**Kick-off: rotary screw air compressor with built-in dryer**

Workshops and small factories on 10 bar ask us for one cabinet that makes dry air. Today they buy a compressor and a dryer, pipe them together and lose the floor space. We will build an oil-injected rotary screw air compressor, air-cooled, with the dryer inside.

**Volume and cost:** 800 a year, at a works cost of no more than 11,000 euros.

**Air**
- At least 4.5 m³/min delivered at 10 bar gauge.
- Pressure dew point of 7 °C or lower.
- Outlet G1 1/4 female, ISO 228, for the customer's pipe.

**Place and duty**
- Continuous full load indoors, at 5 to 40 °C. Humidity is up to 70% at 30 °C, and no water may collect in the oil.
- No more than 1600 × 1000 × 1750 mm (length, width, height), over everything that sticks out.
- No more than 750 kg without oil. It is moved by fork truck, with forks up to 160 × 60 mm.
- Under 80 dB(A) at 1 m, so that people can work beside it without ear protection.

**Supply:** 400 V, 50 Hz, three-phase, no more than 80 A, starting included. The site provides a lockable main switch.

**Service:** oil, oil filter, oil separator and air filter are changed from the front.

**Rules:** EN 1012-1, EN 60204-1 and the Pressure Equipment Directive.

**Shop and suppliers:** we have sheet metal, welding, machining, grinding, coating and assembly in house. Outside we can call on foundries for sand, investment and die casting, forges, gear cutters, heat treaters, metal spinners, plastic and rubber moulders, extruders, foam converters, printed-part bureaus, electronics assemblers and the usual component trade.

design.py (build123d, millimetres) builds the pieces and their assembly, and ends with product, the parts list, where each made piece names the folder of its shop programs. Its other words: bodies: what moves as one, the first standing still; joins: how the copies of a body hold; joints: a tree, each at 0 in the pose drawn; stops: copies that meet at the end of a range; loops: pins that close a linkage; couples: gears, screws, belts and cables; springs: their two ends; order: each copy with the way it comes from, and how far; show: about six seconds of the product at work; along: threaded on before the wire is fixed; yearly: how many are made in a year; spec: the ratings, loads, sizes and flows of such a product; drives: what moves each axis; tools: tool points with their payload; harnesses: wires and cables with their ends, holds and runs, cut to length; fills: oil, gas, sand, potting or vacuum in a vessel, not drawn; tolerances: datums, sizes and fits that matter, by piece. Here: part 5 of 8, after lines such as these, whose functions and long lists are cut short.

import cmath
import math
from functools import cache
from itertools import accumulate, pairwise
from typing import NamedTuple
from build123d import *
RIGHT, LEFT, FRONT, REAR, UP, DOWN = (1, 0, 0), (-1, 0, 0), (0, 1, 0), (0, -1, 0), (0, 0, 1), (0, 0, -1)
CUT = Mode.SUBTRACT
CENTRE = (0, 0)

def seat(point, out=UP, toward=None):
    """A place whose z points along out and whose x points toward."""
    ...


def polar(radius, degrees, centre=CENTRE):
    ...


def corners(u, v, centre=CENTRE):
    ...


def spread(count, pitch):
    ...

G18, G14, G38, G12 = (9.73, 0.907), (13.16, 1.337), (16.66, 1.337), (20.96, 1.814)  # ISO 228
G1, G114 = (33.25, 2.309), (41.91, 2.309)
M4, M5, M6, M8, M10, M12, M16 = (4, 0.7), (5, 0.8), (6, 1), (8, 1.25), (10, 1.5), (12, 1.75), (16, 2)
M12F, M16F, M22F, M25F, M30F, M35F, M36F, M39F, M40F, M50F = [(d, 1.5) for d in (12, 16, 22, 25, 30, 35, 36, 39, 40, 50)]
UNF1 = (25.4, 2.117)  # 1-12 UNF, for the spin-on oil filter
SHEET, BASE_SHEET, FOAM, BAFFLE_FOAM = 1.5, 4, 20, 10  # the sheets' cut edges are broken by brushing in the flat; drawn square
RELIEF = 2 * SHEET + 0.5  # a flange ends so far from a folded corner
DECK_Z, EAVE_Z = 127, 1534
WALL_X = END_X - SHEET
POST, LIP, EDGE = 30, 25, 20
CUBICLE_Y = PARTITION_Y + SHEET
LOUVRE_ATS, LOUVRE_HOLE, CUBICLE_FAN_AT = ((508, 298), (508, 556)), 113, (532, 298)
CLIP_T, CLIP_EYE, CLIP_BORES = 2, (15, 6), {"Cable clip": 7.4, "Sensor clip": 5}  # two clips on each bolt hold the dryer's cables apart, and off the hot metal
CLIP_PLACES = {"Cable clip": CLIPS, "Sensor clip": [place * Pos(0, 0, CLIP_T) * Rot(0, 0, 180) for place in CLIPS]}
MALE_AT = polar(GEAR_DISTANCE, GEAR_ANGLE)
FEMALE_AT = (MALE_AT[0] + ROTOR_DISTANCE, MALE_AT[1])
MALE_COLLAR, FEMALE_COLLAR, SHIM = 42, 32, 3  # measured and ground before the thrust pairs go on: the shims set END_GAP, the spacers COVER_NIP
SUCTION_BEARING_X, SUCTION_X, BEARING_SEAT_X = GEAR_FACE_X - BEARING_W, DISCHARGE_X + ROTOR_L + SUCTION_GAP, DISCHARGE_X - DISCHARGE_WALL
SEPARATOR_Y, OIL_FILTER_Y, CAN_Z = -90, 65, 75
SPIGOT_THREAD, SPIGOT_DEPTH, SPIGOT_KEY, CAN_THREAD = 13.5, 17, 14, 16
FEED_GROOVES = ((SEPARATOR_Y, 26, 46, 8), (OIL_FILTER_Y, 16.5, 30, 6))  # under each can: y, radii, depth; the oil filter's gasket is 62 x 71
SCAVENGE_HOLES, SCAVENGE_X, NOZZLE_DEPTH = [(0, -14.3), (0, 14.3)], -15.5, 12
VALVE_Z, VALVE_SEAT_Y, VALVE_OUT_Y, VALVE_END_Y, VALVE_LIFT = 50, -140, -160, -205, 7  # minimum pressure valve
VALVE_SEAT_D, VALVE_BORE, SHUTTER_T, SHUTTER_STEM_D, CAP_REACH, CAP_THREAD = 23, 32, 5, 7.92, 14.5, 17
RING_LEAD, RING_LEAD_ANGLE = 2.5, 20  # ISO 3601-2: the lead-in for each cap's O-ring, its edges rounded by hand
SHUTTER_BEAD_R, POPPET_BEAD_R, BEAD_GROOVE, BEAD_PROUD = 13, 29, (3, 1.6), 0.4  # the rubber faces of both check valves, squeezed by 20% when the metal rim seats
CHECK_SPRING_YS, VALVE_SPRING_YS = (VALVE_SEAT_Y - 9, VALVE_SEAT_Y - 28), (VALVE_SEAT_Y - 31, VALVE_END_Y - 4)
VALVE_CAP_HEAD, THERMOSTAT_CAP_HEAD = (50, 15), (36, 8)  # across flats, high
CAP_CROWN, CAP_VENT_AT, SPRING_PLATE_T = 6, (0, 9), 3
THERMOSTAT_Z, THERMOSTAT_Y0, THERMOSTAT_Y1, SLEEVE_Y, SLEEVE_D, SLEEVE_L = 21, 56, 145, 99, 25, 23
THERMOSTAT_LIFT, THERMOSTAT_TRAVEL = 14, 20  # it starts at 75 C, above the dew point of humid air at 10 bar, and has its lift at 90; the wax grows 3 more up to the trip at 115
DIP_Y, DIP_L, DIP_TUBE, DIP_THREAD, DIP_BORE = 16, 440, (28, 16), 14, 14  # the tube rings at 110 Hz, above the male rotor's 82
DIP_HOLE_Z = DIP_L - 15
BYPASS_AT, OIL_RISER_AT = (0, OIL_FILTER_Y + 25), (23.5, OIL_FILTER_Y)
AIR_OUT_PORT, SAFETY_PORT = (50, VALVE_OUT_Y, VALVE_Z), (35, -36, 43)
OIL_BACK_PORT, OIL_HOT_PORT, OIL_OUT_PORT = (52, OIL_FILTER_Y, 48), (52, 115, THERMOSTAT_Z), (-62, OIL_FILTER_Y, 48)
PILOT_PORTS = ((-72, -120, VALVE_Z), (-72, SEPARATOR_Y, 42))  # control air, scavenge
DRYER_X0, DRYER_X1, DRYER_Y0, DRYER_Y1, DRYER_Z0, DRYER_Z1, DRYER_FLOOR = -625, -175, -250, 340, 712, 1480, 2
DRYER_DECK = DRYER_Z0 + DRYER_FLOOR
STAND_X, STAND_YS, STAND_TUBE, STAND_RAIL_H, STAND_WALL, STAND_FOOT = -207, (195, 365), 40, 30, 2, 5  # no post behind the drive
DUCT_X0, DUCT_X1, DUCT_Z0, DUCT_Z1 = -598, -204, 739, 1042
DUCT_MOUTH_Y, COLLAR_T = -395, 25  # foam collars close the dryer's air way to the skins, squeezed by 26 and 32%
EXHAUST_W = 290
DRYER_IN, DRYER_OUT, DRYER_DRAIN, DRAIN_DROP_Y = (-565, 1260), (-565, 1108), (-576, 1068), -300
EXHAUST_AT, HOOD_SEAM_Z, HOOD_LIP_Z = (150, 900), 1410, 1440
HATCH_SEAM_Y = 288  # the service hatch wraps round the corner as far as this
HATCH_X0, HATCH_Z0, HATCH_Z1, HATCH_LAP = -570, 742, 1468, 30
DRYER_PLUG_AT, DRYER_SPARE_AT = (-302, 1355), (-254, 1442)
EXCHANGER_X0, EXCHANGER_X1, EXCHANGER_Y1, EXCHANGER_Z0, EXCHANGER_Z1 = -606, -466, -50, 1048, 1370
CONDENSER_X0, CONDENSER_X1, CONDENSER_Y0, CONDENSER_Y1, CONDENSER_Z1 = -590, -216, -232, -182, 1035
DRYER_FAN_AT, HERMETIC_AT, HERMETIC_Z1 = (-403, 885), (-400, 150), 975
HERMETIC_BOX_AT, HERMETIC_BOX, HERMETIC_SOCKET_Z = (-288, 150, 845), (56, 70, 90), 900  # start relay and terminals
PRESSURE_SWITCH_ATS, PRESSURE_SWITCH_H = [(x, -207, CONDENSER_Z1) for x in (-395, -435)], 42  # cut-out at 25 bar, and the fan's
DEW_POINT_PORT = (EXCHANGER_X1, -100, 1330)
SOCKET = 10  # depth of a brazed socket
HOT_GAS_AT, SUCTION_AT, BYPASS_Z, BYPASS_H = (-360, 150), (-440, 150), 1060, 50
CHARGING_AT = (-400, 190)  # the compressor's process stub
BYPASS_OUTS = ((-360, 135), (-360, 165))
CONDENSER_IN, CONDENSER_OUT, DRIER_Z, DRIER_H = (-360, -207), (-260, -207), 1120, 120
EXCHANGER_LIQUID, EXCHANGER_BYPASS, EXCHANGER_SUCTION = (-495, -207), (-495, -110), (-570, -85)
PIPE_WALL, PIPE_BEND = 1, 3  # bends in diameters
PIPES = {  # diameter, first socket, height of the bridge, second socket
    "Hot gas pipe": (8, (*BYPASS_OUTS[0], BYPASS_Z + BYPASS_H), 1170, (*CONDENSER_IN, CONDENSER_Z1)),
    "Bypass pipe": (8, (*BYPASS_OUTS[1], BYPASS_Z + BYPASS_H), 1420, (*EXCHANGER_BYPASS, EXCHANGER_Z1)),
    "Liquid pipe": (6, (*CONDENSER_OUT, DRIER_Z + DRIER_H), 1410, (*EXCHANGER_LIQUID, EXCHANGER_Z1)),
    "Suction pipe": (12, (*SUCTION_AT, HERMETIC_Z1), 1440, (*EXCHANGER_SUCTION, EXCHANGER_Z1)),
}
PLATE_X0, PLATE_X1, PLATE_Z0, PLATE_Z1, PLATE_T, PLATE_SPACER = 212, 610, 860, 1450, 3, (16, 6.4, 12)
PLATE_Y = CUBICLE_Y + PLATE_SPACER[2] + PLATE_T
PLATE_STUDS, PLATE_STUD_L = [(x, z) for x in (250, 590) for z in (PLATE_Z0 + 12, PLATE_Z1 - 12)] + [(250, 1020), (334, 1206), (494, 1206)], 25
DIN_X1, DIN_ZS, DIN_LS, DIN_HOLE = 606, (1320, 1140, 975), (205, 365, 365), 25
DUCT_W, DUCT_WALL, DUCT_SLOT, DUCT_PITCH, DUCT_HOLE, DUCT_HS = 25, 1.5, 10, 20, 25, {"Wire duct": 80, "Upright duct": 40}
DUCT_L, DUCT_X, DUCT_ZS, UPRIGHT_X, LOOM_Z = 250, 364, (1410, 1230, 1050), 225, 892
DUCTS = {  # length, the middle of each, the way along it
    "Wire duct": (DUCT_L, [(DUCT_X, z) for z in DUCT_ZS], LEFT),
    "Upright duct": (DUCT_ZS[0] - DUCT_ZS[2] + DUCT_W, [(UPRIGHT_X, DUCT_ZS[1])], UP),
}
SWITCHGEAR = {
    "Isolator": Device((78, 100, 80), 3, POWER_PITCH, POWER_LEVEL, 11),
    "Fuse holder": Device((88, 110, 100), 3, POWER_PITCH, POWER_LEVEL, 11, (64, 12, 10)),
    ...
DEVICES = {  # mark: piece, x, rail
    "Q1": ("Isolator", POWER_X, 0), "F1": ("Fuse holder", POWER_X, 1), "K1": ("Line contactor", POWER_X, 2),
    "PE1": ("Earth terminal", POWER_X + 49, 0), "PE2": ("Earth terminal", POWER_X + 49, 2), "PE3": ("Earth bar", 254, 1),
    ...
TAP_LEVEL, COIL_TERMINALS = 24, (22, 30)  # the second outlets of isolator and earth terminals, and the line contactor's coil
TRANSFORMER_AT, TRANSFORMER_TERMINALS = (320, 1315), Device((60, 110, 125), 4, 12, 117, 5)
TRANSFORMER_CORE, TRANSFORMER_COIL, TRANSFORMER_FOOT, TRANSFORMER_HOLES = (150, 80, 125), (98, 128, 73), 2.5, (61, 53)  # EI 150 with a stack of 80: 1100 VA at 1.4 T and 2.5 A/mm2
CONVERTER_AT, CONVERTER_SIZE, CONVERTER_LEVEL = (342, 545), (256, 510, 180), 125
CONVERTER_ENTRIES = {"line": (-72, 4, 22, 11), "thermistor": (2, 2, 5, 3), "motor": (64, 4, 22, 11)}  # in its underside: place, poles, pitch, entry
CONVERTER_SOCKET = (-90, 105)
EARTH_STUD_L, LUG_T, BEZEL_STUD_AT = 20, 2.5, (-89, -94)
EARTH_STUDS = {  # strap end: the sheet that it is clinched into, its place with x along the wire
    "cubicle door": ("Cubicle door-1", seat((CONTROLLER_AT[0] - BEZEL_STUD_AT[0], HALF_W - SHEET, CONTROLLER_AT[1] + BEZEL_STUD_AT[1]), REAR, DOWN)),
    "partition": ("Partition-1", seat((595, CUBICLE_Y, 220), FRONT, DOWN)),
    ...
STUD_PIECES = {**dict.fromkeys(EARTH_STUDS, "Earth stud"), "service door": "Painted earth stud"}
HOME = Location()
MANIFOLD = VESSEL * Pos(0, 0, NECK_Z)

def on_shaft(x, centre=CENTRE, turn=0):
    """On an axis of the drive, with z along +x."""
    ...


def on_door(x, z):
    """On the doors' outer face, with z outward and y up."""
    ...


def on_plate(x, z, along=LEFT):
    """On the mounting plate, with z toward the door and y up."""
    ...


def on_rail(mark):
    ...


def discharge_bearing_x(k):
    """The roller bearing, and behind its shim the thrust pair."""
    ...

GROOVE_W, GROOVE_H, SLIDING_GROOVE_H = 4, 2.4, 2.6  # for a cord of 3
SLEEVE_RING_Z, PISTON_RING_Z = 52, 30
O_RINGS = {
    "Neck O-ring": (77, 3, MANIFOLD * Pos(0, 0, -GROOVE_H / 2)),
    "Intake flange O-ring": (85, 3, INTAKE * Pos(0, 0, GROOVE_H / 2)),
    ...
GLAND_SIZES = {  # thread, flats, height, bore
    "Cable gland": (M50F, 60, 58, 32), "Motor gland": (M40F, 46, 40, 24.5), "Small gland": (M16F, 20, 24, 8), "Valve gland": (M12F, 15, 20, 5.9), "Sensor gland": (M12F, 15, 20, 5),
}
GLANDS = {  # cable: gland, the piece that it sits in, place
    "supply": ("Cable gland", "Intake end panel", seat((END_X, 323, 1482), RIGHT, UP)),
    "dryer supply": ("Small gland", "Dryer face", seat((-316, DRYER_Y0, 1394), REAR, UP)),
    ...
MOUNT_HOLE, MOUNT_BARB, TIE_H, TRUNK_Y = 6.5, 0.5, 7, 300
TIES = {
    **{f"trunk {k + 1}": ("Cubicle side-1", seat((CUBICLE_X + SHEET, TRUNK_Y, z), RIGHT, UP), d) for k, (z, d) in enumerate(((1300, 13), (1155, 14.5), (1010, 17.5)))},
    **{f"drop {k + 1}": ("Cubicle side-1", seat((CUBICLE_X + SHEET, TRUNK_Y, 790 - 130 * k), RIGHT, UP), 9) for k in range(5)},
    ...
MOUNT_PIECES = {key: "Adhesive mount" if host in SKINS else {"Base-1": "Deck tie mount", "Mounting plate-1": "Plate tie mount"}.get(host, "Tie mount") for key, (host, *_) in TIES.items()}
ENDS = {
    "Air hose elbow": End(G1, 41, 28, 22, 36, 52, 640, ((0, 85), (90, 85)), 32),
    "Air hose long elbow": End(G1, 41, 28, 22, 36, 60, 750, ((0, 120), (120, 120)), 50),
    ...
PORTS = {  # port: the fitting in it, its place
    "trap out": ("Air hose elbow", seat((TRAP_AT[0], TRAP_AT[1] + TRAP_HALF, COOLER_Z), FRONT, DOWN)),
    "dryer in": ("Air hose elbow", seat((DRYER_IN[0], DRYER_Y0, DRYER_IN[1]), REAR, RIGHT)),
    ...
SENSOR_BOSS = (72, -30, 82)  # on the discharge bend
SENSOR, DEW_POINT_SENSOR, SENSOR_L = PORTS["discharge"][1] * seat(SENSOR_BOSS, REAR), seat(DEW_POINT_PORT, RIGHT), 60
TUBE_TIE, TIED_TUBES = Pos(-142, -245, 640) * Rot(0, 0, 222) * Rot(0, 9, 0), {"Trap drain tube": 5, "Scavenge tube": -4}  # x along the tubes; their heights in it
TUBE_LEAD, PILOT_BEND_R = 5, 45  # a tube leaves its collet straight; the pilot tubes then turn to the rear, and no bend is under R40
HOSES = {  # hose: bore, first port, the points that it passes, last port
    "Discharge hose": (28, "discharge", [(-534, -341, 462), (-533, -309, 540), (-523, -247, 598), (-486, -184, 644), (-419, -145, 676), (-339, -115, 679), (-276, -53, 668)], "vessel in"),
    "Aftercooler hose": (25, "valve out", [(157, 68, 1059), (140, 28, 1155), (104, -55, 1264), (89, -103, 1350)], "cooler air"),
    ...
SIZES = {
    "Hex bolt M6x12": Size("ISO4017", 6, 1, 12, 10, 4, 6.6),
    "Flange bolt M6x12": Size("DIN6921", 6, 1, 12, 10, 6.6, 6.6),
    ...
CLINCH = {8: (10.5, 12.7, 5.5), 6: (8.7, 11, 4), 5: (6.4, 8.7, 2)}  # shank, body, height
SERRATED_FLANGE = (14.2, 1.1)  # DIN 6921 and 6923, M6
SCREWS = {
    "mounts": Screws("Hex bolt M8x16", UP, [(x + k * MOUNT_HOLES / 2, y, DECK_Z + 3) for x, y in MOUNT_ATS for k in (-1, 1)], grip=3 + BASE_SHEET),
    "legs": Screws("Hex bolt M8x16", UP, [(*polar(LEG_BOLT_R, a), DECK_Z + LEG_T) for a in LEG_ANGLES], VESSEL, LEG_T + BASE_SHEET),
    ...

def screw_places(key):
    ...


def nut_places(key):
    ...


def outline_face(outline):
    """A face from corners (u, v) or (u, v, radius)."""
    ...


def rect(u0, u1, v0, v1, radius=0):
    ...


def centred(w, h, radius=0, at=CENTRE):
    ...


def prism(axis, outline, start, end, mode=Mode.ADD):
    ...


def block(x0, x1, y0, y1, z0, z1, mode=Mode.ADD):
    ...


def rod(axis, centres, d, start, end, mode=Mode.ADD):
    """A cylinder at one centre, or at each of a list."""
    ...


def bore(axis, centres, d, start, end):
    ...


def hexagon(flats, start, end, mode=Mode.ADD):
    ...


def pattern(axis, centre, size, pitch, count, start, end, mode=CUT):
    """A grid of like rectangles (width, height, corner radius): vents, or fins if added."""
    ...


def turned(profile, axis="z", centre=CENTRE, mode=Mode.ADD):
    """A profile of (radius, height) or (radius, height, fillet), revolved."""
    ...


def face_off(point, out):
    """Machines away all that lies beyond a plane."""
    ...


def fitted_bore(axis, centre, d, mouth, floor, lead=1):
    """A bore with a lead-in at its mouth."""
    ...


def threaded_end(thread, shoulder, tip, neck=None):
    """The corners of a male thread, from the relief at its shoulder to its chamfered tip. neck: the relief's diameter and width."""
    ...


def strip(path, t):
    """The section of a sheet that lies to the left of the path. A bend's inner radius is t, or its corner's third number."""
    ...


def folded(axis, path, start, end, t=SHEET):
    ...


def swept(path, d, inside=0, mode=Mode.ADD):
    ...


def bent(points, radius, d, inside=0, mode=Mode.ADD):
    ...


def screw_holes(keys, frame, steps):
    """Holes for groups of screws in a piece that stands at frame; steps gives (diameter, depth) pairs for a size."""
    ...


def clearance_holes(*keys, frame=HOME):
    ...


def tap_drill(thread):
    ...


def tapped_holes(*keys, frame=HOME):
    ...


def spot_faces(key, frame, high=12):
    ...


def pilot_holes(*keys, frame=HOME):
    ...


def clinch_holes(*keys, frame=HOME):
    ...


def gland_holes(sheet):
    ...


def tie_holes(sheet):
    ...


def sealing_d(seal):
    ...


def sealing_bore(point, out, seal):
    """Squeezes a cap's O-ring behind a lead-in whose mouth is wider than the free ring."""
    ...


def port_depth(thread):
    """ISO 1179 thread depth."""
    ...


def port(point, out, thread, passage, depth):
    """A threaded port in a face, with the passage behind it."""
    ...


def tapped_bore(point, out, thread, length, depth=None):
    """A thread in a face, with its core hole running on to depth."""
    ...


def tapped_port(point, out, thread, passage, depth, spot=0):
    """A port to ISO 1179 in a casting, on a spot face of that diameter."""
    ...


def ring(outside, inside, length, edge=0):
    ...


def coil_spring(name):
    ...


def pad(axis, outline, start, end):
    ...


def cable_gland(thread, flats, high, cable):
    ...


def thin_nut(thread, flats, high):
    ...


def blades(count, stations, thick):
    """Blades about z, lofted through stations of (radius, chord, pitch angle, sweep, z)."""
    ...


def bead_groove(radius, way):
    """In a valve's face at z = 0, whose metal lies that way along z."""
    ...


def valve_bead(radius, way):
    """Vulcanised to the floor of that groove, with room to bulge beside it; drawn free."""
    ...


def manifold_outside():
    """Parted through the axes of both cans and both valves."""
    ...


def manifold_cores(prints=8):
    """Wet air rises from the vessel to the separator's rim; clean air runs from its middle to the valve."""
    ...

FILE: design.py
def make_manifold():
    """Carries coalescer and oil filter, and houses the minimum pressure valve and the thermostat."""
    valve, thermostat = (0, VALVE_END_Y, VALVE_Z), (0, THERMOSTAT_Y1, THERMOSTAT_Z)
    with BuildPart() as body:
        add(manifold_outside())
        add(manifold_cores(), mode=CUT)
        for point, out in (((0, 0, 0), DOWN), ((0, 0, CAN_Z), UP), (valve, REAR), (thermostat, FRONT)):
            face_off(point, out)
        for y, inner, outer, depth in FEED_GROOVES:
            turned(rect(inner, outer, CAN_Z - depth, CAN_Z), centre=(0, y), mode=CUT)
        for point, out, thread, seal in ((valve, REAR, M36F, "Valve cap O-ring"), (thermostat, FRONT, M30F, "Thermostat cap O-ring")):
            sealing_bore(point, out, seal)
            tapped_bore(point, out, thread, CAP_THREAD, CAP_THREAD + 2.5)
        # air passages
        tapped_bore((0, SEPARATOR_Y, CAN_Z), UP, M36F, SPIGOT_THREAD, SPIGOT_DEPTH)
        fitted_bore("y", (0, VALVE_Z), VALVE_BORE, VALVE_END_Y + CAP_THREAD + 2.5, VALVE_SEAT_Y)
        bore("y", (0, VALVE_Z), VALVE_SEAT_D, VALVE_SEAT_Y, VALVE_SEAT_Y + 5)
        tapped_port(AIR_OUT_PORT, RIGHT, G1, 22, AIR_OUT_PORT[0], 48)
        tapped_port(SAFETY_PORT, RIGHT, G12, 14, SAFETY_PORT[0], 32)
        tapped_port(PILOT_PORTS[0], LEFT, G18, 7, -PILOT_PORTS[0][0] - 4, 18)
        tapped_port(PILOT_PORTS[1], LEFT, G18, tap_drill(M6), SCAVENGE_X - PILOT_PORTS[1][0], 18)
        bore(Plane(origin=PILOT_PORTS[1], z_dir=RIGHT), CENTRE, M6[0], NOZZLE_DEPTH, NOZZLE_DEPTH + 9)
        bore("z", (SCAVENGE_X, SEPARATOR_Y), 3, PILOT_PORTS[1][2], CAN_Z)
        # oil passages
        tapped_bore((0, DIP_Y, 0), DOWN, M22F, DIP_THREAD + 2.5, THERMOSTAT_Z + 7)
        for d, floor in ((SLEEVE_D, SLEEVE_Y - THERMOSTAT_TRAVEL), (22, THERMOSTAT_Y0), (DIP_BORE, DIP_Y)):
            bore("y", (0, THERMOSTAT_Z), d, floor, THERMOSTAT_Y1)
        bore("z", BYPASS_AT, 9, THERMOSTAT_Z, CAN_Z)  # cold oil passes the cooler by
        tapped_port(OIL_HOT_PORT, RIGHT, G12, 13, OIL_HOT_PORT[0], 36)
        tapped_port(OIL_BACK_PORT, RIGHT, G12, 13, 32, 36)
        bore("z", OIL_RISER_AT, 12, OIL_BACK_PORT[2], CAN_Z)
        tapped_bore((0, OIL_FILTER_Y, CAN_Z), UP, UNF1, SPIGOT_THREAD, SPIGOT_DEPTH)
        bore("z", (0, OIL_FILTER_Y), 16, 42, CAN_Z)
        tapped_port(OIL_OUT_PORT, LEFT, G38, 12, -OIL_OUT_PORT[0], 36)
        spot_faces("manifold", MANIFOLD)
        clearance_holes("manifold", frame=MANIFOLD)
    return body.part


def make_separator_spigot():
    """Air leaves through its standpipe. The oil that gathers round this runs down two holes to the room round its nose."""
    shoulder, top = SPIGOT_DEPTH + 0.5, SPIGOT_DEPTH + CAN_THREAD
    with BuildPart() as spigot:
        turned([(10, 0), (12.5, 0), (12.5, 6), *threaded_end(M36F, shoulder, 6)[::-1], (M39F[0] / 2, shoulder, -1.1), (M39F[0] / 2, top, -1.1), (12, top), (12, top + 25, -0.5), (10, top + 25)])
        bore("z", SCAVENGE_HOLES, 3, 6, top)
    return spigot.part


def make_scavenge_nozzle():
    """Meters the air that carries the separator's oil back to the intake."""
    with BuildPart() as nozzle:
        turned([(1.25, -7), *threaded_end(M6, 0, -7)[::-1], (4, 0), (4, 3, -0.3), (0.4, 3), (0.4, 0), (1.25, 0)])
        block(-0.75, 0.75, -4, 4, 2, 3, CUT)
    return nozzle.part


def make_filter_spigot():
    top = SPIGOT_DEPTH + CAN_THREAD
    with BuildPart() as spigot:
        turned([(0, 0), (11, 0, -0.5), (11, 7), (UNF1[0] / 2, 7, -1.5), (UNF1[0] / 2, top, -1.5), (0, top)])
        hexagon(SPIGOT_KEY, 0, top, CUT)
    return spigot.part


def make_dip_tube():
    """Its stud end, M22 x 1.5 to ISO 9974, is pulled up against the shoulder by a tommy bar through the foot."""
    outer, inner = (d / 2 for d in DIP_TUBE)
    with BuildPart() as tube:
        turned([(inner, -DIP_THREAD), *threaded_end(M22F, 0, -DIP_THREAD)[::-1], (outer, 0, -0.3), (outer, DIP_L), (inner, DIP_L)])
        bore("x", (0, DIP_HOLE_Z), 8, -outer, outer)
    return tube.part


def spin_on(d, high, thread, feed_r):
    """A seamed can with its element; it is fed through a ring of holes and drained through the thread."""
    radius = d / 2
    with BuildPart() as can:
        turned([(0, 0), (radius + 1, 0, 1), (radius + 1, 7, 1), (radius, 9), (radius, high - d / 8, d / 9), (radius / 2.5, high, d), (0, high)])
        turned([(0, 18), (radius - 2, 18), (radius - 2, high - d / 4), (0, high - d / 4)], mode=CUT)
        bore("z", CENTRE, thread[0], 0, 18)
        bore("z", [polar(feed_r, 45 * k) for k in range(8)], d / 12, 0, 18)
    return can.part


def screw_cap(head, thread, seal):
    """A hexagon plug with its O-ring in the thread's relief; a collar carries the ring past the bore's lead-in."""
    flats, high = head
    corner, collar = round(0.57 * flats, 1), sealing_d(seal) / 2 - 0.15
    turned([(0, -CAP_REACH), *threaded_end(thread, -RING_LEAD, -CAP_REACH, (O_RINGS[seal][0], GROOVE_W))[::-1], (collar, -RING_LEAD), (collar, 0),
            (corner, 0), (corner, high - 2), (flats / 2 - 0.5, high), (0, high)])
    hexagon(flats, -CAP_REACH, high, Mode.INTERSECT)


def make_valve_cap():
    """Stops the minimum pressure piston; the screw in its crown sets the spring."""
    with BuildPart() as cap:
        screw_cap(VALVE_CAP_HEAD, M36F, "Valve cap O-ring")
        bore("z", CENTRE, 23.5, -CAP_REACH, VALVE_CAP_HEAD[1] - CAP_CROWN)
        bore("z", CENTRE, M6[0], 0, VALVE_CAP_HEAD[1])
        bore("z", CAP_VENT_AT, 2, 0, VALVE_CAP_HEAD[1])
    return cap.part


def make_spring_plate():
    with BuildPart() as plate:
        turned([(0, -3), (7.5, -3, -0.5), (7.5, 0), (11, 0), (11, SPRING_PLATE_T, -0.5), (0, SPRING_PLATE_T)])
    return plate.part


def make_valve_piston():
    """Its spring holds the shutter on the seat until the vessel has the pressure to drive the oil."""
    nose, radius = VALVE_SEAT_Y - SHUTTER_T, VALVE_BORE / 2
    length = nose - VALVE_END_Y - CAP_REACH - VALVE_LIFT
    with BuildPart() as piston:
        turned([(0, 0), (9, 0, -0.5), (9, 17, 3), (radius - 0.04, 17, -0.5), (radius - 0.04, length, -0.5), (0, length)])
        turned(centred(2 * SLIDING_GROOVE_H, GROOVE_W, at=(radius, PISTON_RING_Z)), mode=CUT)
        bore("z", CENTRE, 8, 0, nose - CHECK_SPRING_YS[1])
        bore("z", CENTRE, 23, nose - VALVE_SPRING_YS[0], length)
    return piston.part


def make_check_shutter():
    """Slides out of the piston and back onto the seat when the network would feed the vented vessel."""
    tip = SHUTTER_T + 17
    with BuildPart() as shutter:
        turned([(0, 0), (15.5, 0), (15.5, SHUTTER_T, -2), (SHUTTER_STEM_D / 2, SHUTTER_T), (SHUTTER_STEM_D / 2, tip, -0.3), (0, tip)])
        bead_groove(SHUTTER_BEAD_R, 1)
        turned(rect(3.6, 4, SHUTTER_T, SHUTTER_T + 1.5), mode=CUT)
        bore("z", CENTRE, 5.5, VALVE_SEAT_Y - CHECK_SPRING_YS[0], tip)
    return shutter.part


def make_shutter_seal():
    return valve_bead(SHUTTER_BEAD_R, 1)


def make_check_spring():
    return coil_spring("Check spring")


def make_valve_spring():
    return coil_spring("Valve spring")


def make_thermostat_cap():
    with BuildPart() as cap:
        screw_cap(THERMOSTAT_CAP_HEAD, M30F, "Thermostat cap O-ring")
    return cap.part


def make_thermostat_element():
    with BuildPart() as element:
        turned([(8.5, 0), (SLEEVE_D / 2 - 0.03, 0, -0.5), (SLEEVE_D / 2 - 0.03, SLEEVE_L), (10.5, SLEEVE_L), (10.5, 2), (8.5, 2)])
        block(-11, 11, -1.5, 1.5, 0, 6)
        rod("z", CENTRE, 10, 0, THERMOSTAT_Y1 - CAP_REACH - SLEEVE_Y)
    return element.part


def make_thermostat_spring():
    return coil_spring("Thermostat spring")


def make_safety_valve():
    with BuildPart() as valve:
        turned([(0, -12), (G12[0] / 2, -12), (G12[0] / 2, 0), (11, 0), (11, 52), (8, 54), (8, 66, 2), (0, 66)])
        hexagon(27, 0, 12)
        bore("z", CENTRE, 12, -12, 8)
        bore("y", (0, 22), 8, -12, 12)
    return valve.part


# ======== Hoses and their ends


def end_points(name):
    """The corners of a fitting's centre line, and the way in which its hose leaves."""
    points = [Vector(0, 0, 0)] + [Vector(x, 0, z) for x, z in ENDS[name].path]
    return points, (points[-1] - points[-2]).normalized()


def stud_length(thread):
    return port_depth(thread) - 1.5


def hose_grip(name):
    """How deep the hose lies in its ferrule."""
    return ENDS[name].ferrule - 6


@cache
def hose_end(name):
    end, (points, way) = ENDS[name], end_points(name)
    mouth, nut = Plane(origin=points[-1], z_dir=way), round(end.flats / 3)
    with BuildPart() as fitting:
        bent(points[:-1] + [points[-1] - way * (end.ferrule - 2)], end.bend, end.tube)
        rod("z", CENTRE, end.thread[0], -stud_length(end.thread), 0)
        hexagon(end.flats, 0, nut)
        if end.bend and end.path[0][1] - end.bend > 2.5 * nut + 3:
            hexagon(end.flats, nut + 3, 2.5 * nut + 2)  # swivel nut
        rod(mouth, CENTRE, end.hose + 5, -end.ferrule, 0)
        bent([(0, 0, -stud_length(end.thread))] + points[1:], end.bend, end.bore, mode=CUT)
        bore(mouth, CENTRE, end.hose, -hose_grip(name), 0)
        if name == "Discharge bend":
            x, y, z = SENSOR_BOSS
            rod("y", (x, z), 20, y, -end.bore / 2 - 0.5)
            port(SENSOR_BOSS, REAR, G14, 8, -y)
    return fitting.part


def hose(name):
    inside, first, via, last = HOSES[name]
    mouths, lead = [], TUBE_LEAD if name.endswith("tube") else 2
    for key in (first, last):
        fitting, place = PORTS[key]
        points, way = end_points(fitting)
        mouth, floor = (place * Pos(points[-1])).position, (place * Pos(points[-1] - way * hose_grip(fitting))).position
        mouths.append((floor, mouth + (mouth - floor).normalized() * lead, (mouth - floor).normalized()))
    (floor_a, a, way_a), (floor_b, b, way_b) = mouths
    path = Wire([Edge.make_line(floor_a, a), Edge.make_spline([a, *map(Vector, via), b], [way_a, -way_b], scale=False), Edge.make_line(b, floor_b)])
    with BuildPart() as piece:
        swept(path, ENDS[PORTS[first][0]].hose, inside)
    return piece.part


def make_tube_tie():
    upper, lower = TIED_TUBES.values()
    with BuildPart() as tie:
        block(-2.4, 2.4, upper + 0.5, upper + 4.5, -1, 4)
        for t, mode in ((1, Mode.ADD), (0.02, CUT)):
            prism("x", rect(-upper - t, upper + t, 2 * lower - t, 2 * upper + t, upper + t), -1.25, 1.25, mode)
    return tie.part


def make_temperature_sensor():
    with BuildPart() as sensor:
        turned([(0, -26), (3, -26), (3, -11), (G14[0] / 2, -11), (G14[0] / 2, 0), (7, 0), (7, 40), (5, 42), (5, SENSOR_L), (0, SENSOR_L)])
        hexagon(19, 0, 10)
    return sensor.part


# ======== Dryer


def box_tube(w, h, length):
    with BuildPart() as tube:
        prism("z", centred(w, h, 4), 0, length)
        prism("z", centred(w - 2 * STAND_WALL, h - 2 * STAND_WALL, 2), 0, length, CUT)
    return tube.part


def make_stand_post():
    return box_tube(STAND_TUBE, STAND_TUBE, DRYER_Z0 - STAND_RAIL_H - DECK_Z - STAND_FOOT)


def make_stand_rail():
    """Lies on both posts, and reaches back over the drive."""
    y0, y1, at = DRYER_Y0, STAND_YS[1] + STAND_TUBE / 2, (STAND_X, DRYER_Z0 - STAND_RAIL_H / 2)
    with BuildPart() as rail:
        prism("y", centred(STAND_TUBE, STAND_RAIL_H, 4, at), y0, y1)
        prism("y", centred(STAND_TUBE - 2 * STAND_WALL, STAND_RAIL_H - 2 * STAND_WALL, 2, at), y0, y1, CUT)
        bore("z", [p[:2] for p in SCREWS["dryer rail"].points], 18, DRYER_Z0 - STAND_RAIL_H, at[1])  # for the socket
        clearance_holes("dryer rail")
    return rail.part


def make_stand_foot():
    with BuildPart() as foot:
        prism("z", centred(104, STAND_TUBE, 4), 0, STAND_FOOT)
        bore("z", [(-38, 0), CENTRE, (38, 0)], 9, 0, STAND_FOOT)  # the middle hole drains the post
    return foot.part


def make_dryer_ledge():
    with BuildPart() as ledge:
        folded("y", [(-585, DRYER_Z0), (-WALL_X, DRYER_Z0), (-WALL_X, DRYER_Z0 - 40)], DRYER_Y0, DRYER_Y1, 3)
        clearance_holes("dryer ledge")
    return ledge.part


def make_dryer_floor():
    x0, x1, y0, y1 = DRYER_X0 + SHEET, DRYER_X1 - SHEET, DRYER_Y0 + SHEET, DRYER_Y1 - SHEET
    rim, relief = DRYER_Z0 + LIP, 2 * DRYER_FLOOR + 0.5
    with BuildPart() as floor:
        folded("y", [(x0, rim), (x0, DRYER_Z0), (x1, DRYER_Z0), (x1, rim)], y0 + relief, y1 - relief, DRYER_FLOOR)
        folded("x", [(y0, rim), (y0, DRYER_Z0), (y1, DRYER_Z0), (y1, rim)], x0 + relief, x1 - relief, DRYER_FLOOR)
        clinch_holes("dryer rail", "dryer ledge", "condenser")
        pilot_holes("dryer face", "dryer back", "right hood", "left hood")
    return floor.part


def dryer_end_blank(y, way, right_edge):
    x0, foot = DRYER_X0 + SHEET, DRYER_Z0 + LIP + 1
    folded("z", [(x0, y + way * LIP), (x0, y), *right_edge][::way], foot, DRYER_Z1 - RELIEF)
    block(x0 + RELIEF, DRYER_X1 - SHEET - RELIEF, y, y + way * SHEET, DRYER_DECK, DRYER_Z1 - 2)
    pilot_holes("right hood", "left hood")


def make_dryer_face():
    through = (DRYER_Y0, DRYER_Y0 + SHEET)
    with BuildPart() as face:
        dryer_end_blank(DRYER_Y0, 1, [(DRYER_X1 - SHEET, DRYER_Y0)])
        bore("y", [DRYER_IN, DRYER_OUT], 58, *through)
        bore("y", DRYER_DRAIN, 21, *through)
        bore("y", DRYER_PLUG_AT, 22, *through)
        bore("y", DRYER_SPARE_AT, MOUNT_HOLE, *through)
        gland_holes("Dryer face")
        clearance_holes("dryer face", "exchanger", "hood lip")
        pilot_holes("duct")
        pattern("y", (-403, 890), (24, 24), (28.5, 28.5), (13, 10), *through)
    return face.part


def make_blanking_plug():
    with BuildPart() as plug:
        turned([(0, 0), (9, 0), (9, -5), (10, -5), (11, -3), (11, 0), (13, 0), (13, 2, 1.5), (0, 2)])
    return plug.part


def make_dryer_back():
    with BuildPart() as back:
        dryer_end_blank(DRYER_Y1, -1, [(DRYER_X1 - SHEET, DRYER_Y1), (DRYER_X1 - SHEET, HATCH_SEAM_Y - LIP)])
        prism("y", rect(HATCH_X0 + HATCH_LAP, DRYER_X1 - HATCH_LAP - 5, HATCH_Z0 + HATCH_LAP, HATCH_Z1 - HATCH_LAP, 10), DRYER_Y1 - SHEET, DRYER_Y1, CUT)
        pilot_holes("hatch", "hatch side")
        clearance_holes("dryer back")
    return back.part


def make_dryer_hood():
    behind = DRYER_Y0 + SHEET
    with BuildPart() as hood:
        folded("y", [(DRYER_X1, DRYER_DECK), (DRYER_X1, DRYER_Z1), (DRYER_X0, DRYER_Z1), (DRYER_X0, HOOD_SEAM_Z)], DRYER_Y0, DRYER_Y1)
        block(DRYER_X1 - SHEET, DRYER_X1, DRYER_Y0, behind + RELIEF, DRYER_DECK, HOOD_LIP_Z + 2, CUT)
        folded("z", [(DRYER_X1 - LIP, behind), (DRYER_X1, behind), (DRYER_X1, behind + 10)], HATCH_Z0, HOOD_LIP_Z)  # lies behind the face
        block(DRYER_X1 - SHEET, DRYER_X1, HATCH_SEAM_Y, DRYER_Y1, HATCH_Z0 - 1, HATCH_Z1 + 1, CUT)
        clearance_holes("right hood", "left hood")
        pilot_holes("hood lip", "duct")
    return hood.part


def make_dryer_hatch():
    """Comes off through the service door, and bares compressor, fan, switches, sensor and charging valve."""
    with BuildPart() as hatch:
        folded("z", [(DRYER_X1, HATCH_SEAM_Y + 1.5), (DRYER_X1, DRYER_Y1 + SHEET), (HATCH_X0, DRYER_Y1 + SHEET)], HATCH_Z0, HATCH_Z1)
        clearance_holes("hatch", "hatch side")
    return hatch.part


def make_dryer_side():
    with BuildPart() as side:
        block(DRYER_X0, DRYER_X0 + SHEET, DRYER_Y0, DRYER_Y1, DRYER_DECK, HOOD_SEAM_Z - 1)
        clearance_holes("left hood")
        prism("x", centred(EXHAUST_W, EXHAUST_W, 10, EXHAUST_AT), DRYER_X0, DRYER_X0 + SHEET, CUT)
    return side.part


def make_duct_hood():
    face = DRYER_Y0 - SHEET
    with BuildPart() as duct:
        folded("y", [(DUCT_X1, DUCT_Z0), (DUCT_X1, DUCT_Z1), (DUCT_X0, DUCT_Z1), (DUCT_X0, DUCT_Z0)], DUCT_MOUTH_Y, DRYER_Y0 - RELIEF)
        folded("z", [(DUCT_X1, face - 10), (DUCT_X1, face), (DUCT_X1 + 22, face)], DUCT_Z0, DUCT_Z1 - RELIEF)
        folded("z", [(DUCT_X0 - 22, face), (DUCT_X0, face), (DUCT_X0, face - 10)], DUCT_Z0, DUCT_Z1 - RELIEF)
        bore("z", (DRYER_DRAIN[0], DRAIN_DROP_Y), 16, DUCT_Z1 - SHEET, DUCT_Z1)
        clearance_holes("duct")
    return duct.part


def make_duct_floor():
    x0, x1, top = DUCT_X0 + SHEET, DUCT_X1 - SHEET, DUCT_Z0 + SHEET
    with BuildPart() as floor:
        folded("y", [(x0, DUCT_Z0 + 16), (x0, DUCT_Z0), (x1, DUCT_Z0), (x1, DUCT_Z0 + 16)], DUCT_MOUTH_Y + RELIEF, DRYER_Y0 - RELIEF)
        folded("x", [(DUCT_MOUTH_Y + 10, top), (DUCT_MOUTH_Y, top), (DUCT_MOUTH_Y, DRYER_Z0)], x0 + RELIEF, x1 - RELIEF)
        bore("z", (DRYER_DRAIN[0], DRAIN_DROP_Y), 16, DUCT_Z0, top)
        bore("y", [(x, DRYER_Z0 + 9) for x in (x0 + 15, x1 - 15)], 5, DUCT_MOUTH_Y, DUCT_MOUTH_Y + SHEET)
    return floor.part


def make_heat_exchanger():
    """Precooler, evaporator and water trap in one insulated block."""
    with BuildPart() as exchanger:
        prism("z", rect(EXCHANGER_X0, EXCHANGER_X1, DRYER_Y0 + SHEET, EXCHANGER_Y1, 10), EXCHANGER_Z0, EXCHANGER_Z1)
        rod("y", [DRYER_IN, DRYER_OUT], 56, DRYER_Y0, DRYER_Y0 + SHEET)
        rod("y", DRYER_DRAIN, 20, DRYER_Y0, DRYER_Y0 + SHEET)
        block(DRYER_IN[0] - 22, DRYER_IN[0] + 22, DRYER_Y0 + 40, EXCHANGER_Y1 - 60, DRYER_DRAIN[1] - 6, DRYER_IN[1] + 40, CUT)  # air side
        for (x, z), thread, passage in ((DRYER_IN, G1, 28), (DRYER_OUT, G1, 28), (DRYER_DRAIN, G14, 8)):
            port((x, DRYER_Y0, z), REAR, thread, passage, 42)
        for at, d in ((EXCHANGER_LIQUID, 6), (EXCHANGER_BYPASS, 8), (EXCHANGER_SUCTION, 12)):
            bore("z", at, d + 0.1, EXCHANGER_Z1 - SOCKET, EXCHANGER_Z1)
        port(DEW_POINT_PORT, RIGHT, G14, 6.5, 28)
        tapped_holes("exchanger")
    return exchanger.part


def make_condenser():
    """Finned coil, fan shroud and base plate of the condensing unit."""
    x0, x1, y0, y1 = CONDENSER_X0, CONDENSER_X1, CONDENSER_Y0, CONDENSER_Y1
    with BuildPart() as condenser:
        block(x0, x1, y0, 280, DRYER_DECK, DRYER_DECK + 4)
        block(x0, x1, y0, y1 + 60, DRYER_DECK, CONDENSER_Z1)
        prism("y", centred(354, 272, at=DRYER_FAN_AT), y1, y1 + 58, CUT)
        bore("y", DRYER_FAN_AT, 260, y1, y1 + 60)
        bore("z", [CONDENSER_IN, CONDENSER_OUT], 8.1, CONDENSER_Z1 - SOCKET, CONDENSER_Z1)
        clearance_holes("condenser")
        pattern("y", DRYER_FAN_AT, (350, 7), (1, 9), (1, 30), y0, y1)  # flat tubes
    return condenser.part


def make_dryer_fan_motor():
    x, y = DRYER_FAN_AT[0], CONDENSER_Y1 + 70
    with BuildPart() as motor:
        turned([(0, y - 30), (5, y - 30), (5, y), (45, y, 8), (45, y + 80, 8), (0, y + 80)], "y", DRYER_FAN_AT)
        block(x - 30, x + 30, y + 36, y + 44, DRYER_DECK + 4, DRYER_FAN_AT[1])
    return motor.part


def make_dryer_fan():
    with BuildPart() as fan:
        turned([(5.05, 0.1), (28, 0.1), (28, 50, 5), (0, 50), (0, 31), (5.05, 31)])
        blades(5, [(21, 28, 45, 0, 26), (114, 96, 26, 4, 26)], 1.5)
    return fan.part


def make_dryer_fan_guard():
    """A shallow wire basket; z = 0 lies on the shroud."""
    hoops = [(r, 15) for r in range(50, 141, 10)] + [(140, 7)]
    with BuildPart() as guard:
        arm = outline_face(strip([(48, 15.5), (140.5, 15.5), (140.5, 0), (156, 0)], 3))
        add([Rot(0, 0, 45 + 90 * k) * Solid.extrude(Plane.XZ.offset(3) * arm, (0, 6, 0)) for k in range(4)])
        revolve([Plane.XZ * outline_face(centred(2, 2, at=at)) for at in hoops], Axis.Z)  # square wire
    return guard.part


def make_pressure_switch():
    with BuildPart() as switch:
        turned([(0, 0), (5, 0), (5, 14), (13, 18), (13, 26, 2), (10, 26), (10, PRESSURE_SWITCH_H, 2), (0, PRESSURE_SWITCH_H)])
        hexagon(14, 0, 11)
    return switch.part

def make_refrigerant_compressor():
    with BuildPart() as can:
        foot = DRYER_DECK + 4
        turned([(0, foot), (70, foot), (70, foot + 8), (90, foot + 25, 15), (90, 850), (93, 852), (93, 862), (90, 864), (90, HERMETIC_Z1 - 15, 40), (0, HERMETIC_Z1 - 12)], centre=HERMETIC_AT)
        with Locations(HERMETIC_BOX_AT):
            Box(*HERMETIC_BOX)
        rod("z", HERMETIC_BOX_AT[:2], 12, HERMETIC_BOX_AT[2], HERMETIC_SOCKET_Z)  # M12 power socket
        for at, d in ((HOT_GAS_AT, 8), (SUCTION_AT, 12), (CHARGING_AT, 6)):
            rod("z", at, d + 4, HERMETIC_Z1 - 20, HERMETIC_Z1)
            bore("z", at, d + 0.1, HERMETIC_Z1 - SOCKET, HERMETIC_Z1)
    return can.part


def make_charging_valve():
    """The circuit is evacuated and charged through it."""
    with BuildPart() as valve:
        turned([(2, -SOCKET), (3, -SOCKET), (3, 50), (5.5, 50), (5.5, 60), (7, 60), (7, 72, 1.5), (0, 72), (0, 50), (2, 50)])
        hexagon(12, 50, 56)
    return valve.part


def make_bypass_valve():
    with BuildPart() as valve:
        prism("z", centred(26, 50, 6), 0, BYPASS_H)
        turned([(0, 12), (11, 12), (11, 30), (24, 34), (24, 44), (9, 50), (9, 70), (0, 70)], "x", (0, BYPASS_H / 2))
        bore("z", CENTRE, 8.1, 0, SOCKET)
        bore("z", [(x - HOT_GAS_AT[0], y - HOT_GAS_AT[1]) for x, y in BYPASS_OUTS], 8.1, BYPASS_H - SOCKET, BYPASS_H)
    return valve.part


def make_filter_drier():
    with BuildPart() as drier:
        turned([(0, 0), (6, 0), (6, 14), (20, 24, 5), (20, DRIER_H - 24, 5), (6, DRIER_H - 14), (6, DRIER_H), (0, DRIER_H)])
        bore("z", CENTRE, 8.1, 0, SOCKET)
        bore("z", CENTRE, 6.1, DRIER_H - SOCKET, DRIER_H)
    return drier.part


def pipe_corners(name):
    _, (*start, start_z), top, (*end, end_z) = PIPES[name]
    return [(*start, start_z - SOCKET), (*start, top), (*end, top), (*end, end_z - SOCKET)]


def copper_bridge(name):
    """A refrigerant pipe that drops into two upright sockets."""
    d = PIPES[name][0]
    with BuildPart() as pipe:
        bent(pipe_corners(name), PIPE_BEND * d, d, d - 2 * PIPE_WALL)
    return pipe.part


def make_hot_gas_pipe():
    return copper_bridge("Hot gas pipe")


def make_bypass_pipe():
    return copper_bridge("Bypass pipe")


def make_liquid_pipe():
    return copper_bridge("Liquid pipe")


def make_suction_pipe():
    return copper_bridge("Suction pipe")


def make_riser_pipe():
    return ring(8, 6, BYPASS_Z - HERMETIC_Z1 + 2 * SOCKET)


# ======== Cubicle


def mounting_plate_blank():
    """Both sides are folded back; it hangs on the partition's studs, over spacers."""
    edge = CUBICLE_Y + 0.5
    with BuildPart() as plate:
        folded("z", [(PLATE_X1, edge), (PLATE_X1, PLATE_Y), (PLATE_X0, PLATE_Y), (PLATE_X0, edge)], PLATE_Z0, PLATE_Z1, PLATE_T)
        bore("y", PLATE_STUDS, 7.5, PLATE_Y - PLATE_T, PLATE_Y)
        clinch_holes("transformer")
        tie_holes("Mounting plate-1")
    return plate.part


def make_mounting_plate():
    with BuildPart() as plate:
        add(mounting_plate_blank())
        screw_holes(["din rails", "wire ducts"], HOME, lambda s: [(s.d, s.length)])
    return plate.part


def din_rails(*rows):
    length = DIN_LS[rows[0]]
    with BuildPart() as rail:  # top-hat rail 35 x 7.5, EN 60715
        prism("x", [(-17.5, 7.5), (-17.5, 6.5), (-13.5, 6.5), (-13.5, 0), (13.5, 0), (13.5, 6.5), (17.5, 6.5), (17.5, 7.5), (12.5, 7.5), (12.5, 1), (-12.5, 1), (-12.5, 7.5)], -length / 2, length / 2)
        bore("z", [(x, 0) for x in spread(2, length - 2 * DIN_HOLE)], 4.5, 0, 1)
    return copies(rail.part, [on_plate(DIN_X1 - length / 2, DIN_ZS[row]) for row in rows])


def wire_entries(xs, level, d, y):
    """The mouths of a row of terminals, in the face at y."""
    bore("y", [(x, level) for x in xs], d, y, y - math.copysign(2.5, y))


def switchgear(name):
    """The copies of a device that clips on a rail, with its terminals in its shoulders."""
    (w, h, deep), poles, pitch, level, entry, handle = SWITCHGEAR[name]
    shoulder, xs = max(round(0.7 * deep), level + 12), spread(poles, pitch)
    with BuildPart() as device:
        prism("x", [(-h / 2, 4), (h / 2, 4), (h / 2, shoulder), (h / 4, shoulder), (h / 4, deep), (-h / 4, deep), (-h / 4, shoulder), (-h / 2, shoulder)], -w / 2, w / 2)
        prism("x", [(-17.6, 7.5), (-17.6, 6.45), (-16.9, 6.45), (-17.8, 4), (17.8, 4), (16.9, 6.45), (17.6, 6.45), (17.6, 7.5)], -w / 2, w / 2, CUT)
        for side in (-1, 1) if poles else ():
            bore("z", [(x, side * 3 * h / 8) for x in xs], entry, shoulder - 4, shoulder)
            wire_entries(xs, level, entry, side * h / 2)
        if handle:
            prism("z", centred(*handle[:2], 2), deep, deep + handle[2])
        if name == "Isolator":
            wire_entries(xs, TAP_LEVEL, 6, -h / 2)
            turned([(0, deep - 14), (7.05, deep - 14), (7.05, deep - 10), (5.05, deep - 10), (5.05, deep), (0, deep)], mode=CUT)
        if name == "Earth terminal":
            wire_entries(xs, TAP_LEVEL, 9, -h / 2)
        if name == "Line contactor":
            wire_entries(COIL_TERMINALS, TAP_LEVEL, 4, h / 2)
    return copies(device.part, [on_rail(mark) for mark, (piece, *_) in DEVICES.items() if piece == name])


def make_isolator_knob():
    face = SWITCHGEAR["Isolator"].size[2]
    with BuildPart() as knob:
        turned([(0, face - 13.95), (7, face - 13.95), (7, face - 10.05), (5, face - 10.05), (5, face + 0.05), (20, face + 0.05), (20, face + 6, 2), (0, face + 6)])
        prism("z", centred(10, 48, 4), face + 2, face + 24)
        bore("x", (16, face + 15), 7, -5, 5)  # for a padlock
    return knob.part


def duct_places(name):
    _, middles, along = DUCTS[name]
    return [on_plate(*at, along) for at in middles]


def wire_ducts(name):
    """Slotted trunking; fingers are broken out of the upright where the others meet it."""
    length, half, h = DUCTS[name][0], DUCT_W / 2, DUCT_HS[name]
    side = [(half, 0), (half, h - 6), (half - 0.6, h - 6), (half - 0.6, h - 4), (half, h - 4), (half, h), (half - DUCT_WALL, h), (half - DUCT_WALL, DUCT_WALL)]
    with BuildPart() as duct:
        prism("x", side + [(-y, z) for y, z in side[::-1]], -length / 2, length / 2)
        pattern("y", (0, h / 2 + 6), (DUCT_SLOT, h), (DUCT_PITCH, 1), (length // DUCT_PITCH, 1), -half, half)
        bore("z", [(x, 0) for x in spread(2, length - 2 * DUCT_HOLE)], 4.5, 0, DUCT_WALL)
        if name == "Upright duct":
            pattern("y", (0, h / 2 + 6), (DUCT_W + 5, h), (DUCT_ZS[0] - DUCT_ZS[1], 1), (3, 1), 0, half)
    return copies(duct.part, duct_places(name))


def duct_covers(name):
    length, half, h = DUCTS[name][0] - 4, DUCT_W / 2, DUCT_HS[name]
    side = [(half, h), (half, h - 4), (half - 0.5, h - 4), (half, h - 6), (half + 1, h - 6), (half + 1, h + DUCT_WALL)]
    return copies(pad("x", side + [(-y, z) for y, z in side[::-1]], -length / 2, length / 2), duct_places(name))


def tie_saddle(base):
    prism("z", centred(base, base, 2), 0, 2)
    prism("x", rect(-6, 6, 0, TIE_H, 1), -5, 5)
    block(-2.6, 2.6, -6, 6, 2, TIE_H - 2.5, CUT)


def arrowhead_mount(sheet):
    """Its two wings fold in the hole, and spring out behind a sheet of that thickness."""
    barb, catch, tip = MOUNT_HOLE / 2 + MOUNT_BARB, -sheet - 0.05, -sheet - 8
    half = [(0.9, 0), (0.9, tip + 2.6), (barb - 0.9, catch), (barb, catch), (0.9, tip)]
    with BuildPart() as mount:
        tie_saddle(14)
        rod("z", CENTRE, MOUNT_HOLE - 0.1, 0.4 - sheet, 0)
        prism("y", half + [(-x, z) for x, z in half[::-1]], -1.5, 1.5)
    return mount.part


def make_adhesive_mount():
    with BuildPart() as mount:
        tie_saddle(19)
    return mount.part


def cable_clips(name):
    with BuildPart() as clip:  # DIN 3016; band and cushion are drawn as one
        rod("x", CLIP_EYE, 2 * CLIP_EYE[1] - 0.5, -7.5, 7.5)
        prism("z", [(-6, -7, 4), (6, -7, 4), (6, CLIP_EYE[0]), (-6, CLIP_EYE[0])], 0, CLIP_T)
        bore("x", CLIP_EYE, CLIP_BORES[name], -7.5, 7.5)
        bore("z", CENTRE, 6.4, 0, CLIP_T)
    return copies(clip.part, CLIP_PLACES[name])


def make_transformer():
    (w, h, deep), poles, pitch, level, entry, _ = TRANSFORMER_TERMINALS
    (width, stack, high), (*coil, window), foot = TRANSFORMER_CORE, TRANSFORMER_COIL, TRANSFORMER_FOOT
    with BuildPart() as transformer:
        prism("z", centred(width, coil[1], 4), 0, foot)
        prism("z", centred(width, stack, 2), foot, foot + high)
        prism("z", centred(*coil, 22), foot + (high - window) / 2, foot + (high + window) / 2)
        block(-w / 2, w / 2, stack / 2, h / 2, 2 * level - deep, deep)
        wire_entries(spread(poles, pitch), level, entry, h / 2)
        bore("z", corners(*TRANSFORMER_HOLES), 7, 0, foot)
    return transformer.part


def make_converter():
    w, h, deep = CONVERTER_SIZE
    with BuildPart() as converter:
        prism("z", centred(w - 30, h + 56, 4), 0, 2)
        prism("y", rect(-w / 2, w / 2, 2, deep - 4, 4), -h / 2, h / 2)
        prism("z", rect(4 - w / 2, 72 - w / 2, h / 2 - 150, h / 2 - 6, 4), deep - 4, deep)  # keypad
        prism("z", rect(12 - w / 2, 64 - w / 2, h / 2 - 50, h / 2 - 16), deep - 1, deep, CUT)
        strip_x = 38 - w / 2
        pattern("z", (strip_x, h / 2 - 100), (10, 7, 2), (14, 76), (4, 2), deep, deep + 1, Mode.ADD)  # keys
        turned(rect(8, 19, deep, deep + 1), centre=(strip_x, h / 2 - 98))
        pattern("z", (strip_x, -76), (68, 8), (1, 13), (1, 26), deep - 5.5, deep - 4)  # ribbed cover
        pattern("y", (0, 36), (8, 52), (13, 1), (17, 1), -h / 2, h / 2)  # heat sink
        bore("z", corners(95, 272), 6.6, 0, 2)
        for middle, poles, pitch, entry in CONVERTER_ENTRIES.values():
            wire_entries([middle + x for x in spread(poles, pitch)], CONVERTER_LEVEL, entry, -h / 2)
        prism("y", centred(21, 12, at=CONVERTER_SOCKET), h / 2 - 7, h / 2, CUT)  # for the control plug
    return converter.part


# ======== Standard parts


def flanged_hexagon(flats, high):
    d, t = SERRATED_FLANGE
    turned([(0, 0), (d / 2, 0), (d / 2, t), (0, 3 * t)])  # the teeth under it are left off
    hexagon(flats, 0, high)


def make_roof_nut():
    with BuildPart() as nut:
        flanged_hexagon(10, 6)
        bore("z", CENTRE, M6[0], 0, 6)
    return nut.part


def make_earth_nut():
    with BuildPart() as nut:  # ISO 7040, prevailing torque
        hexagon(10, 0, 5.2)
        turned([(0, 5.2), (4.7, 5.2), (4, 7), (0, 7)])
        bore("z", CENTRE, M6[0], 0, 7)
    return nut.part


@cache
def screw(piece):
    s = SIZES[piece]
    r, head = s.d / 2, s.head / 2
    tip = [(0, -s.length), (0.4, -s.length), (r, 0.8 * s.d - s.length)] if s.standard == "TAPPING" else [(0, -s.length), (r - 0.6, -s.length), (r, 0.6 - s.length)]
    with BuildPart() as part:
        if s.standard == "ISO4017":
            hexagon(s.head, 0, s.high)
            turned([(0, 0), (head, 0), (1.16 * head, 0.16 * s.high), (1.16 * head, 0.84 * s.high), (head, s.high), (0, s.high)], mode=Mode.INTERSECT)
            turned([*tip, (r, 0), (0, 0)])
        elif s.standard == "DIN6921":
            flanged_hexagon(s.head, s.high)
            turned([*tip, (r, 0), (0, 0)])
        elif s.standard == "ISO4762":
            turned([*tip, (r, 0), (head, 0), (head, 0.9 * s.high), (0.9 * head, s.high), (0, s.high)])
            hexagon(round(0.8 * s.d), 0.45 * s.high, s.high, CUT)
        elif s.standard == "ISO7380":
            turned([*tip, (r, 0), (head, 0), (head, 0.3 * s.high), (0.65 * head, s.high, 2), (0, s.high)])
            hexagon(round(1.3 * s.d) / 2, 0.35 * s.high, s.high, CUT)
        elif s.standard == "ISO10642":
            turned([*tip, (r, -s.high), (head, 0), (0, 0)])
            hexagon(3, -2, 0, CUT)
        else:
            turned([*tip, (r, 0), (head, 0), (head, s.high, 0.42 * s.high), (0, s.high)])
            for w, h in ((s.d, 1), (1, s.d)):
                prism("z", centred(w, h), 0.46 * s.high, s.high, CUT)
    return part.part


def clinch_nut(d):
    shank, body, high = CLINCH[d]
    with BuildPart() as nut:
        turned([(d / 2, -0.9), (shank / 2, -0.9), (shank / 2, 0), (body / 2, 0), (body / 2, high), (d / 2, high)])
    return nut.part


def make_dowel():
    with BuildPart() as dowel:
        turned([(0, 0), (3.2, 0), (4, 0.8), (4, 23.2), (3.2, 24), (0, 24)])
    return dowel.part


def make_set_screw():
    with BuildPart() as grub:
        turned([(0, -16), (3, -16, -1), (3, 0, -0.6), (0, 0)])
        hexagon(3, -3.5, 0, CUT)
    return grub.part


def clinch_stud(length):
    with BuildPart() as stud:
        turned([(0, 0), (M6[0] / 2, 0), (M6[0] / 2, length, -0.6), (0, length)])
    return stud.part


def stud_copies(name):
    """Earth studs; their heads are flush with the sheet's far face."""
    return copies(clinch_stud(EARTH_STUD_L), [place * Pos(0, 0, -BASE_SHEET if host == "Base-1" else -SHEET) for key, (host, place) in EARTH_STUDS.items() if STUD_PIECES[key] == name])


def o_ring(name):
    inside, cord, *places = O_RINGS[name]
    with BuildPart() as seal:
        Torus((inside + cord) / 2, cord / 2)
    return copies(seal.part, places)


def copies(piece, places):
    return [place * piece for place in places]


def screws_of(piece):
    return copies(screw(piece), [place for key, group in SCREWS.items() if group.piece == piece for place in screw_places(key)])


def nut_piece(key):
    return f"Clinch nut M{SIZES[SCREWS[key].piece].d}" if SCREWS[key].grip else None


def clinch_nuts(d):
    return copies(clinch_nut(d), [place for key in SCREWS if nut_piece(key) == f"Clinch nut M{d}" for place in nut_places(key)])


def glands(name):
    return copies(cable_gland(*GLAND_SIZES[name]), [place for gland, _, place in GLANDS.values() if gland == name])


def gland_nuts(name):
    size, flats, *_ = GLAND_SIZES[name]
    return copies(thin_nut(size, flats, 5), [place * seat((0, 0, -SHEET), DOWN, RIGHT) for gland, host, place in GLANDS.values() if gland == name and host != "Motor"])


def mounts(name, piece):
    return copies(piece, [place for key, (_, place, _) in TIES.items() if MOUNT_PIECES[key] == name])


def fittings(name):
    return copies(hose_end(name), [place for fitting, place in PORTS.values() if fitting == name])


if __name__ == "__main__":
    male_rollers, female_rollers = ([on_shaft(x, at) for x in (SUCTION_BEARING_X, discharge_bearing_x(0))] for at in (MALE_AT, FEMALE_AT))
    male_thrusts, female_thrusts = ([on_shaft(discharge_bearing_x(k), at) for k in (1, 2)] for at in (MALE_AT, FEMALE_AT))
    male_shim, female_shim = (on_shaft(discharge_bearing_x(0) - SHIM, at) for at in (MALE_AT, FEMALE_AT))
    cubicle_fan = on_door(*CUBICLE_FAN_AT) * Pos(0, 0, -SHEET)
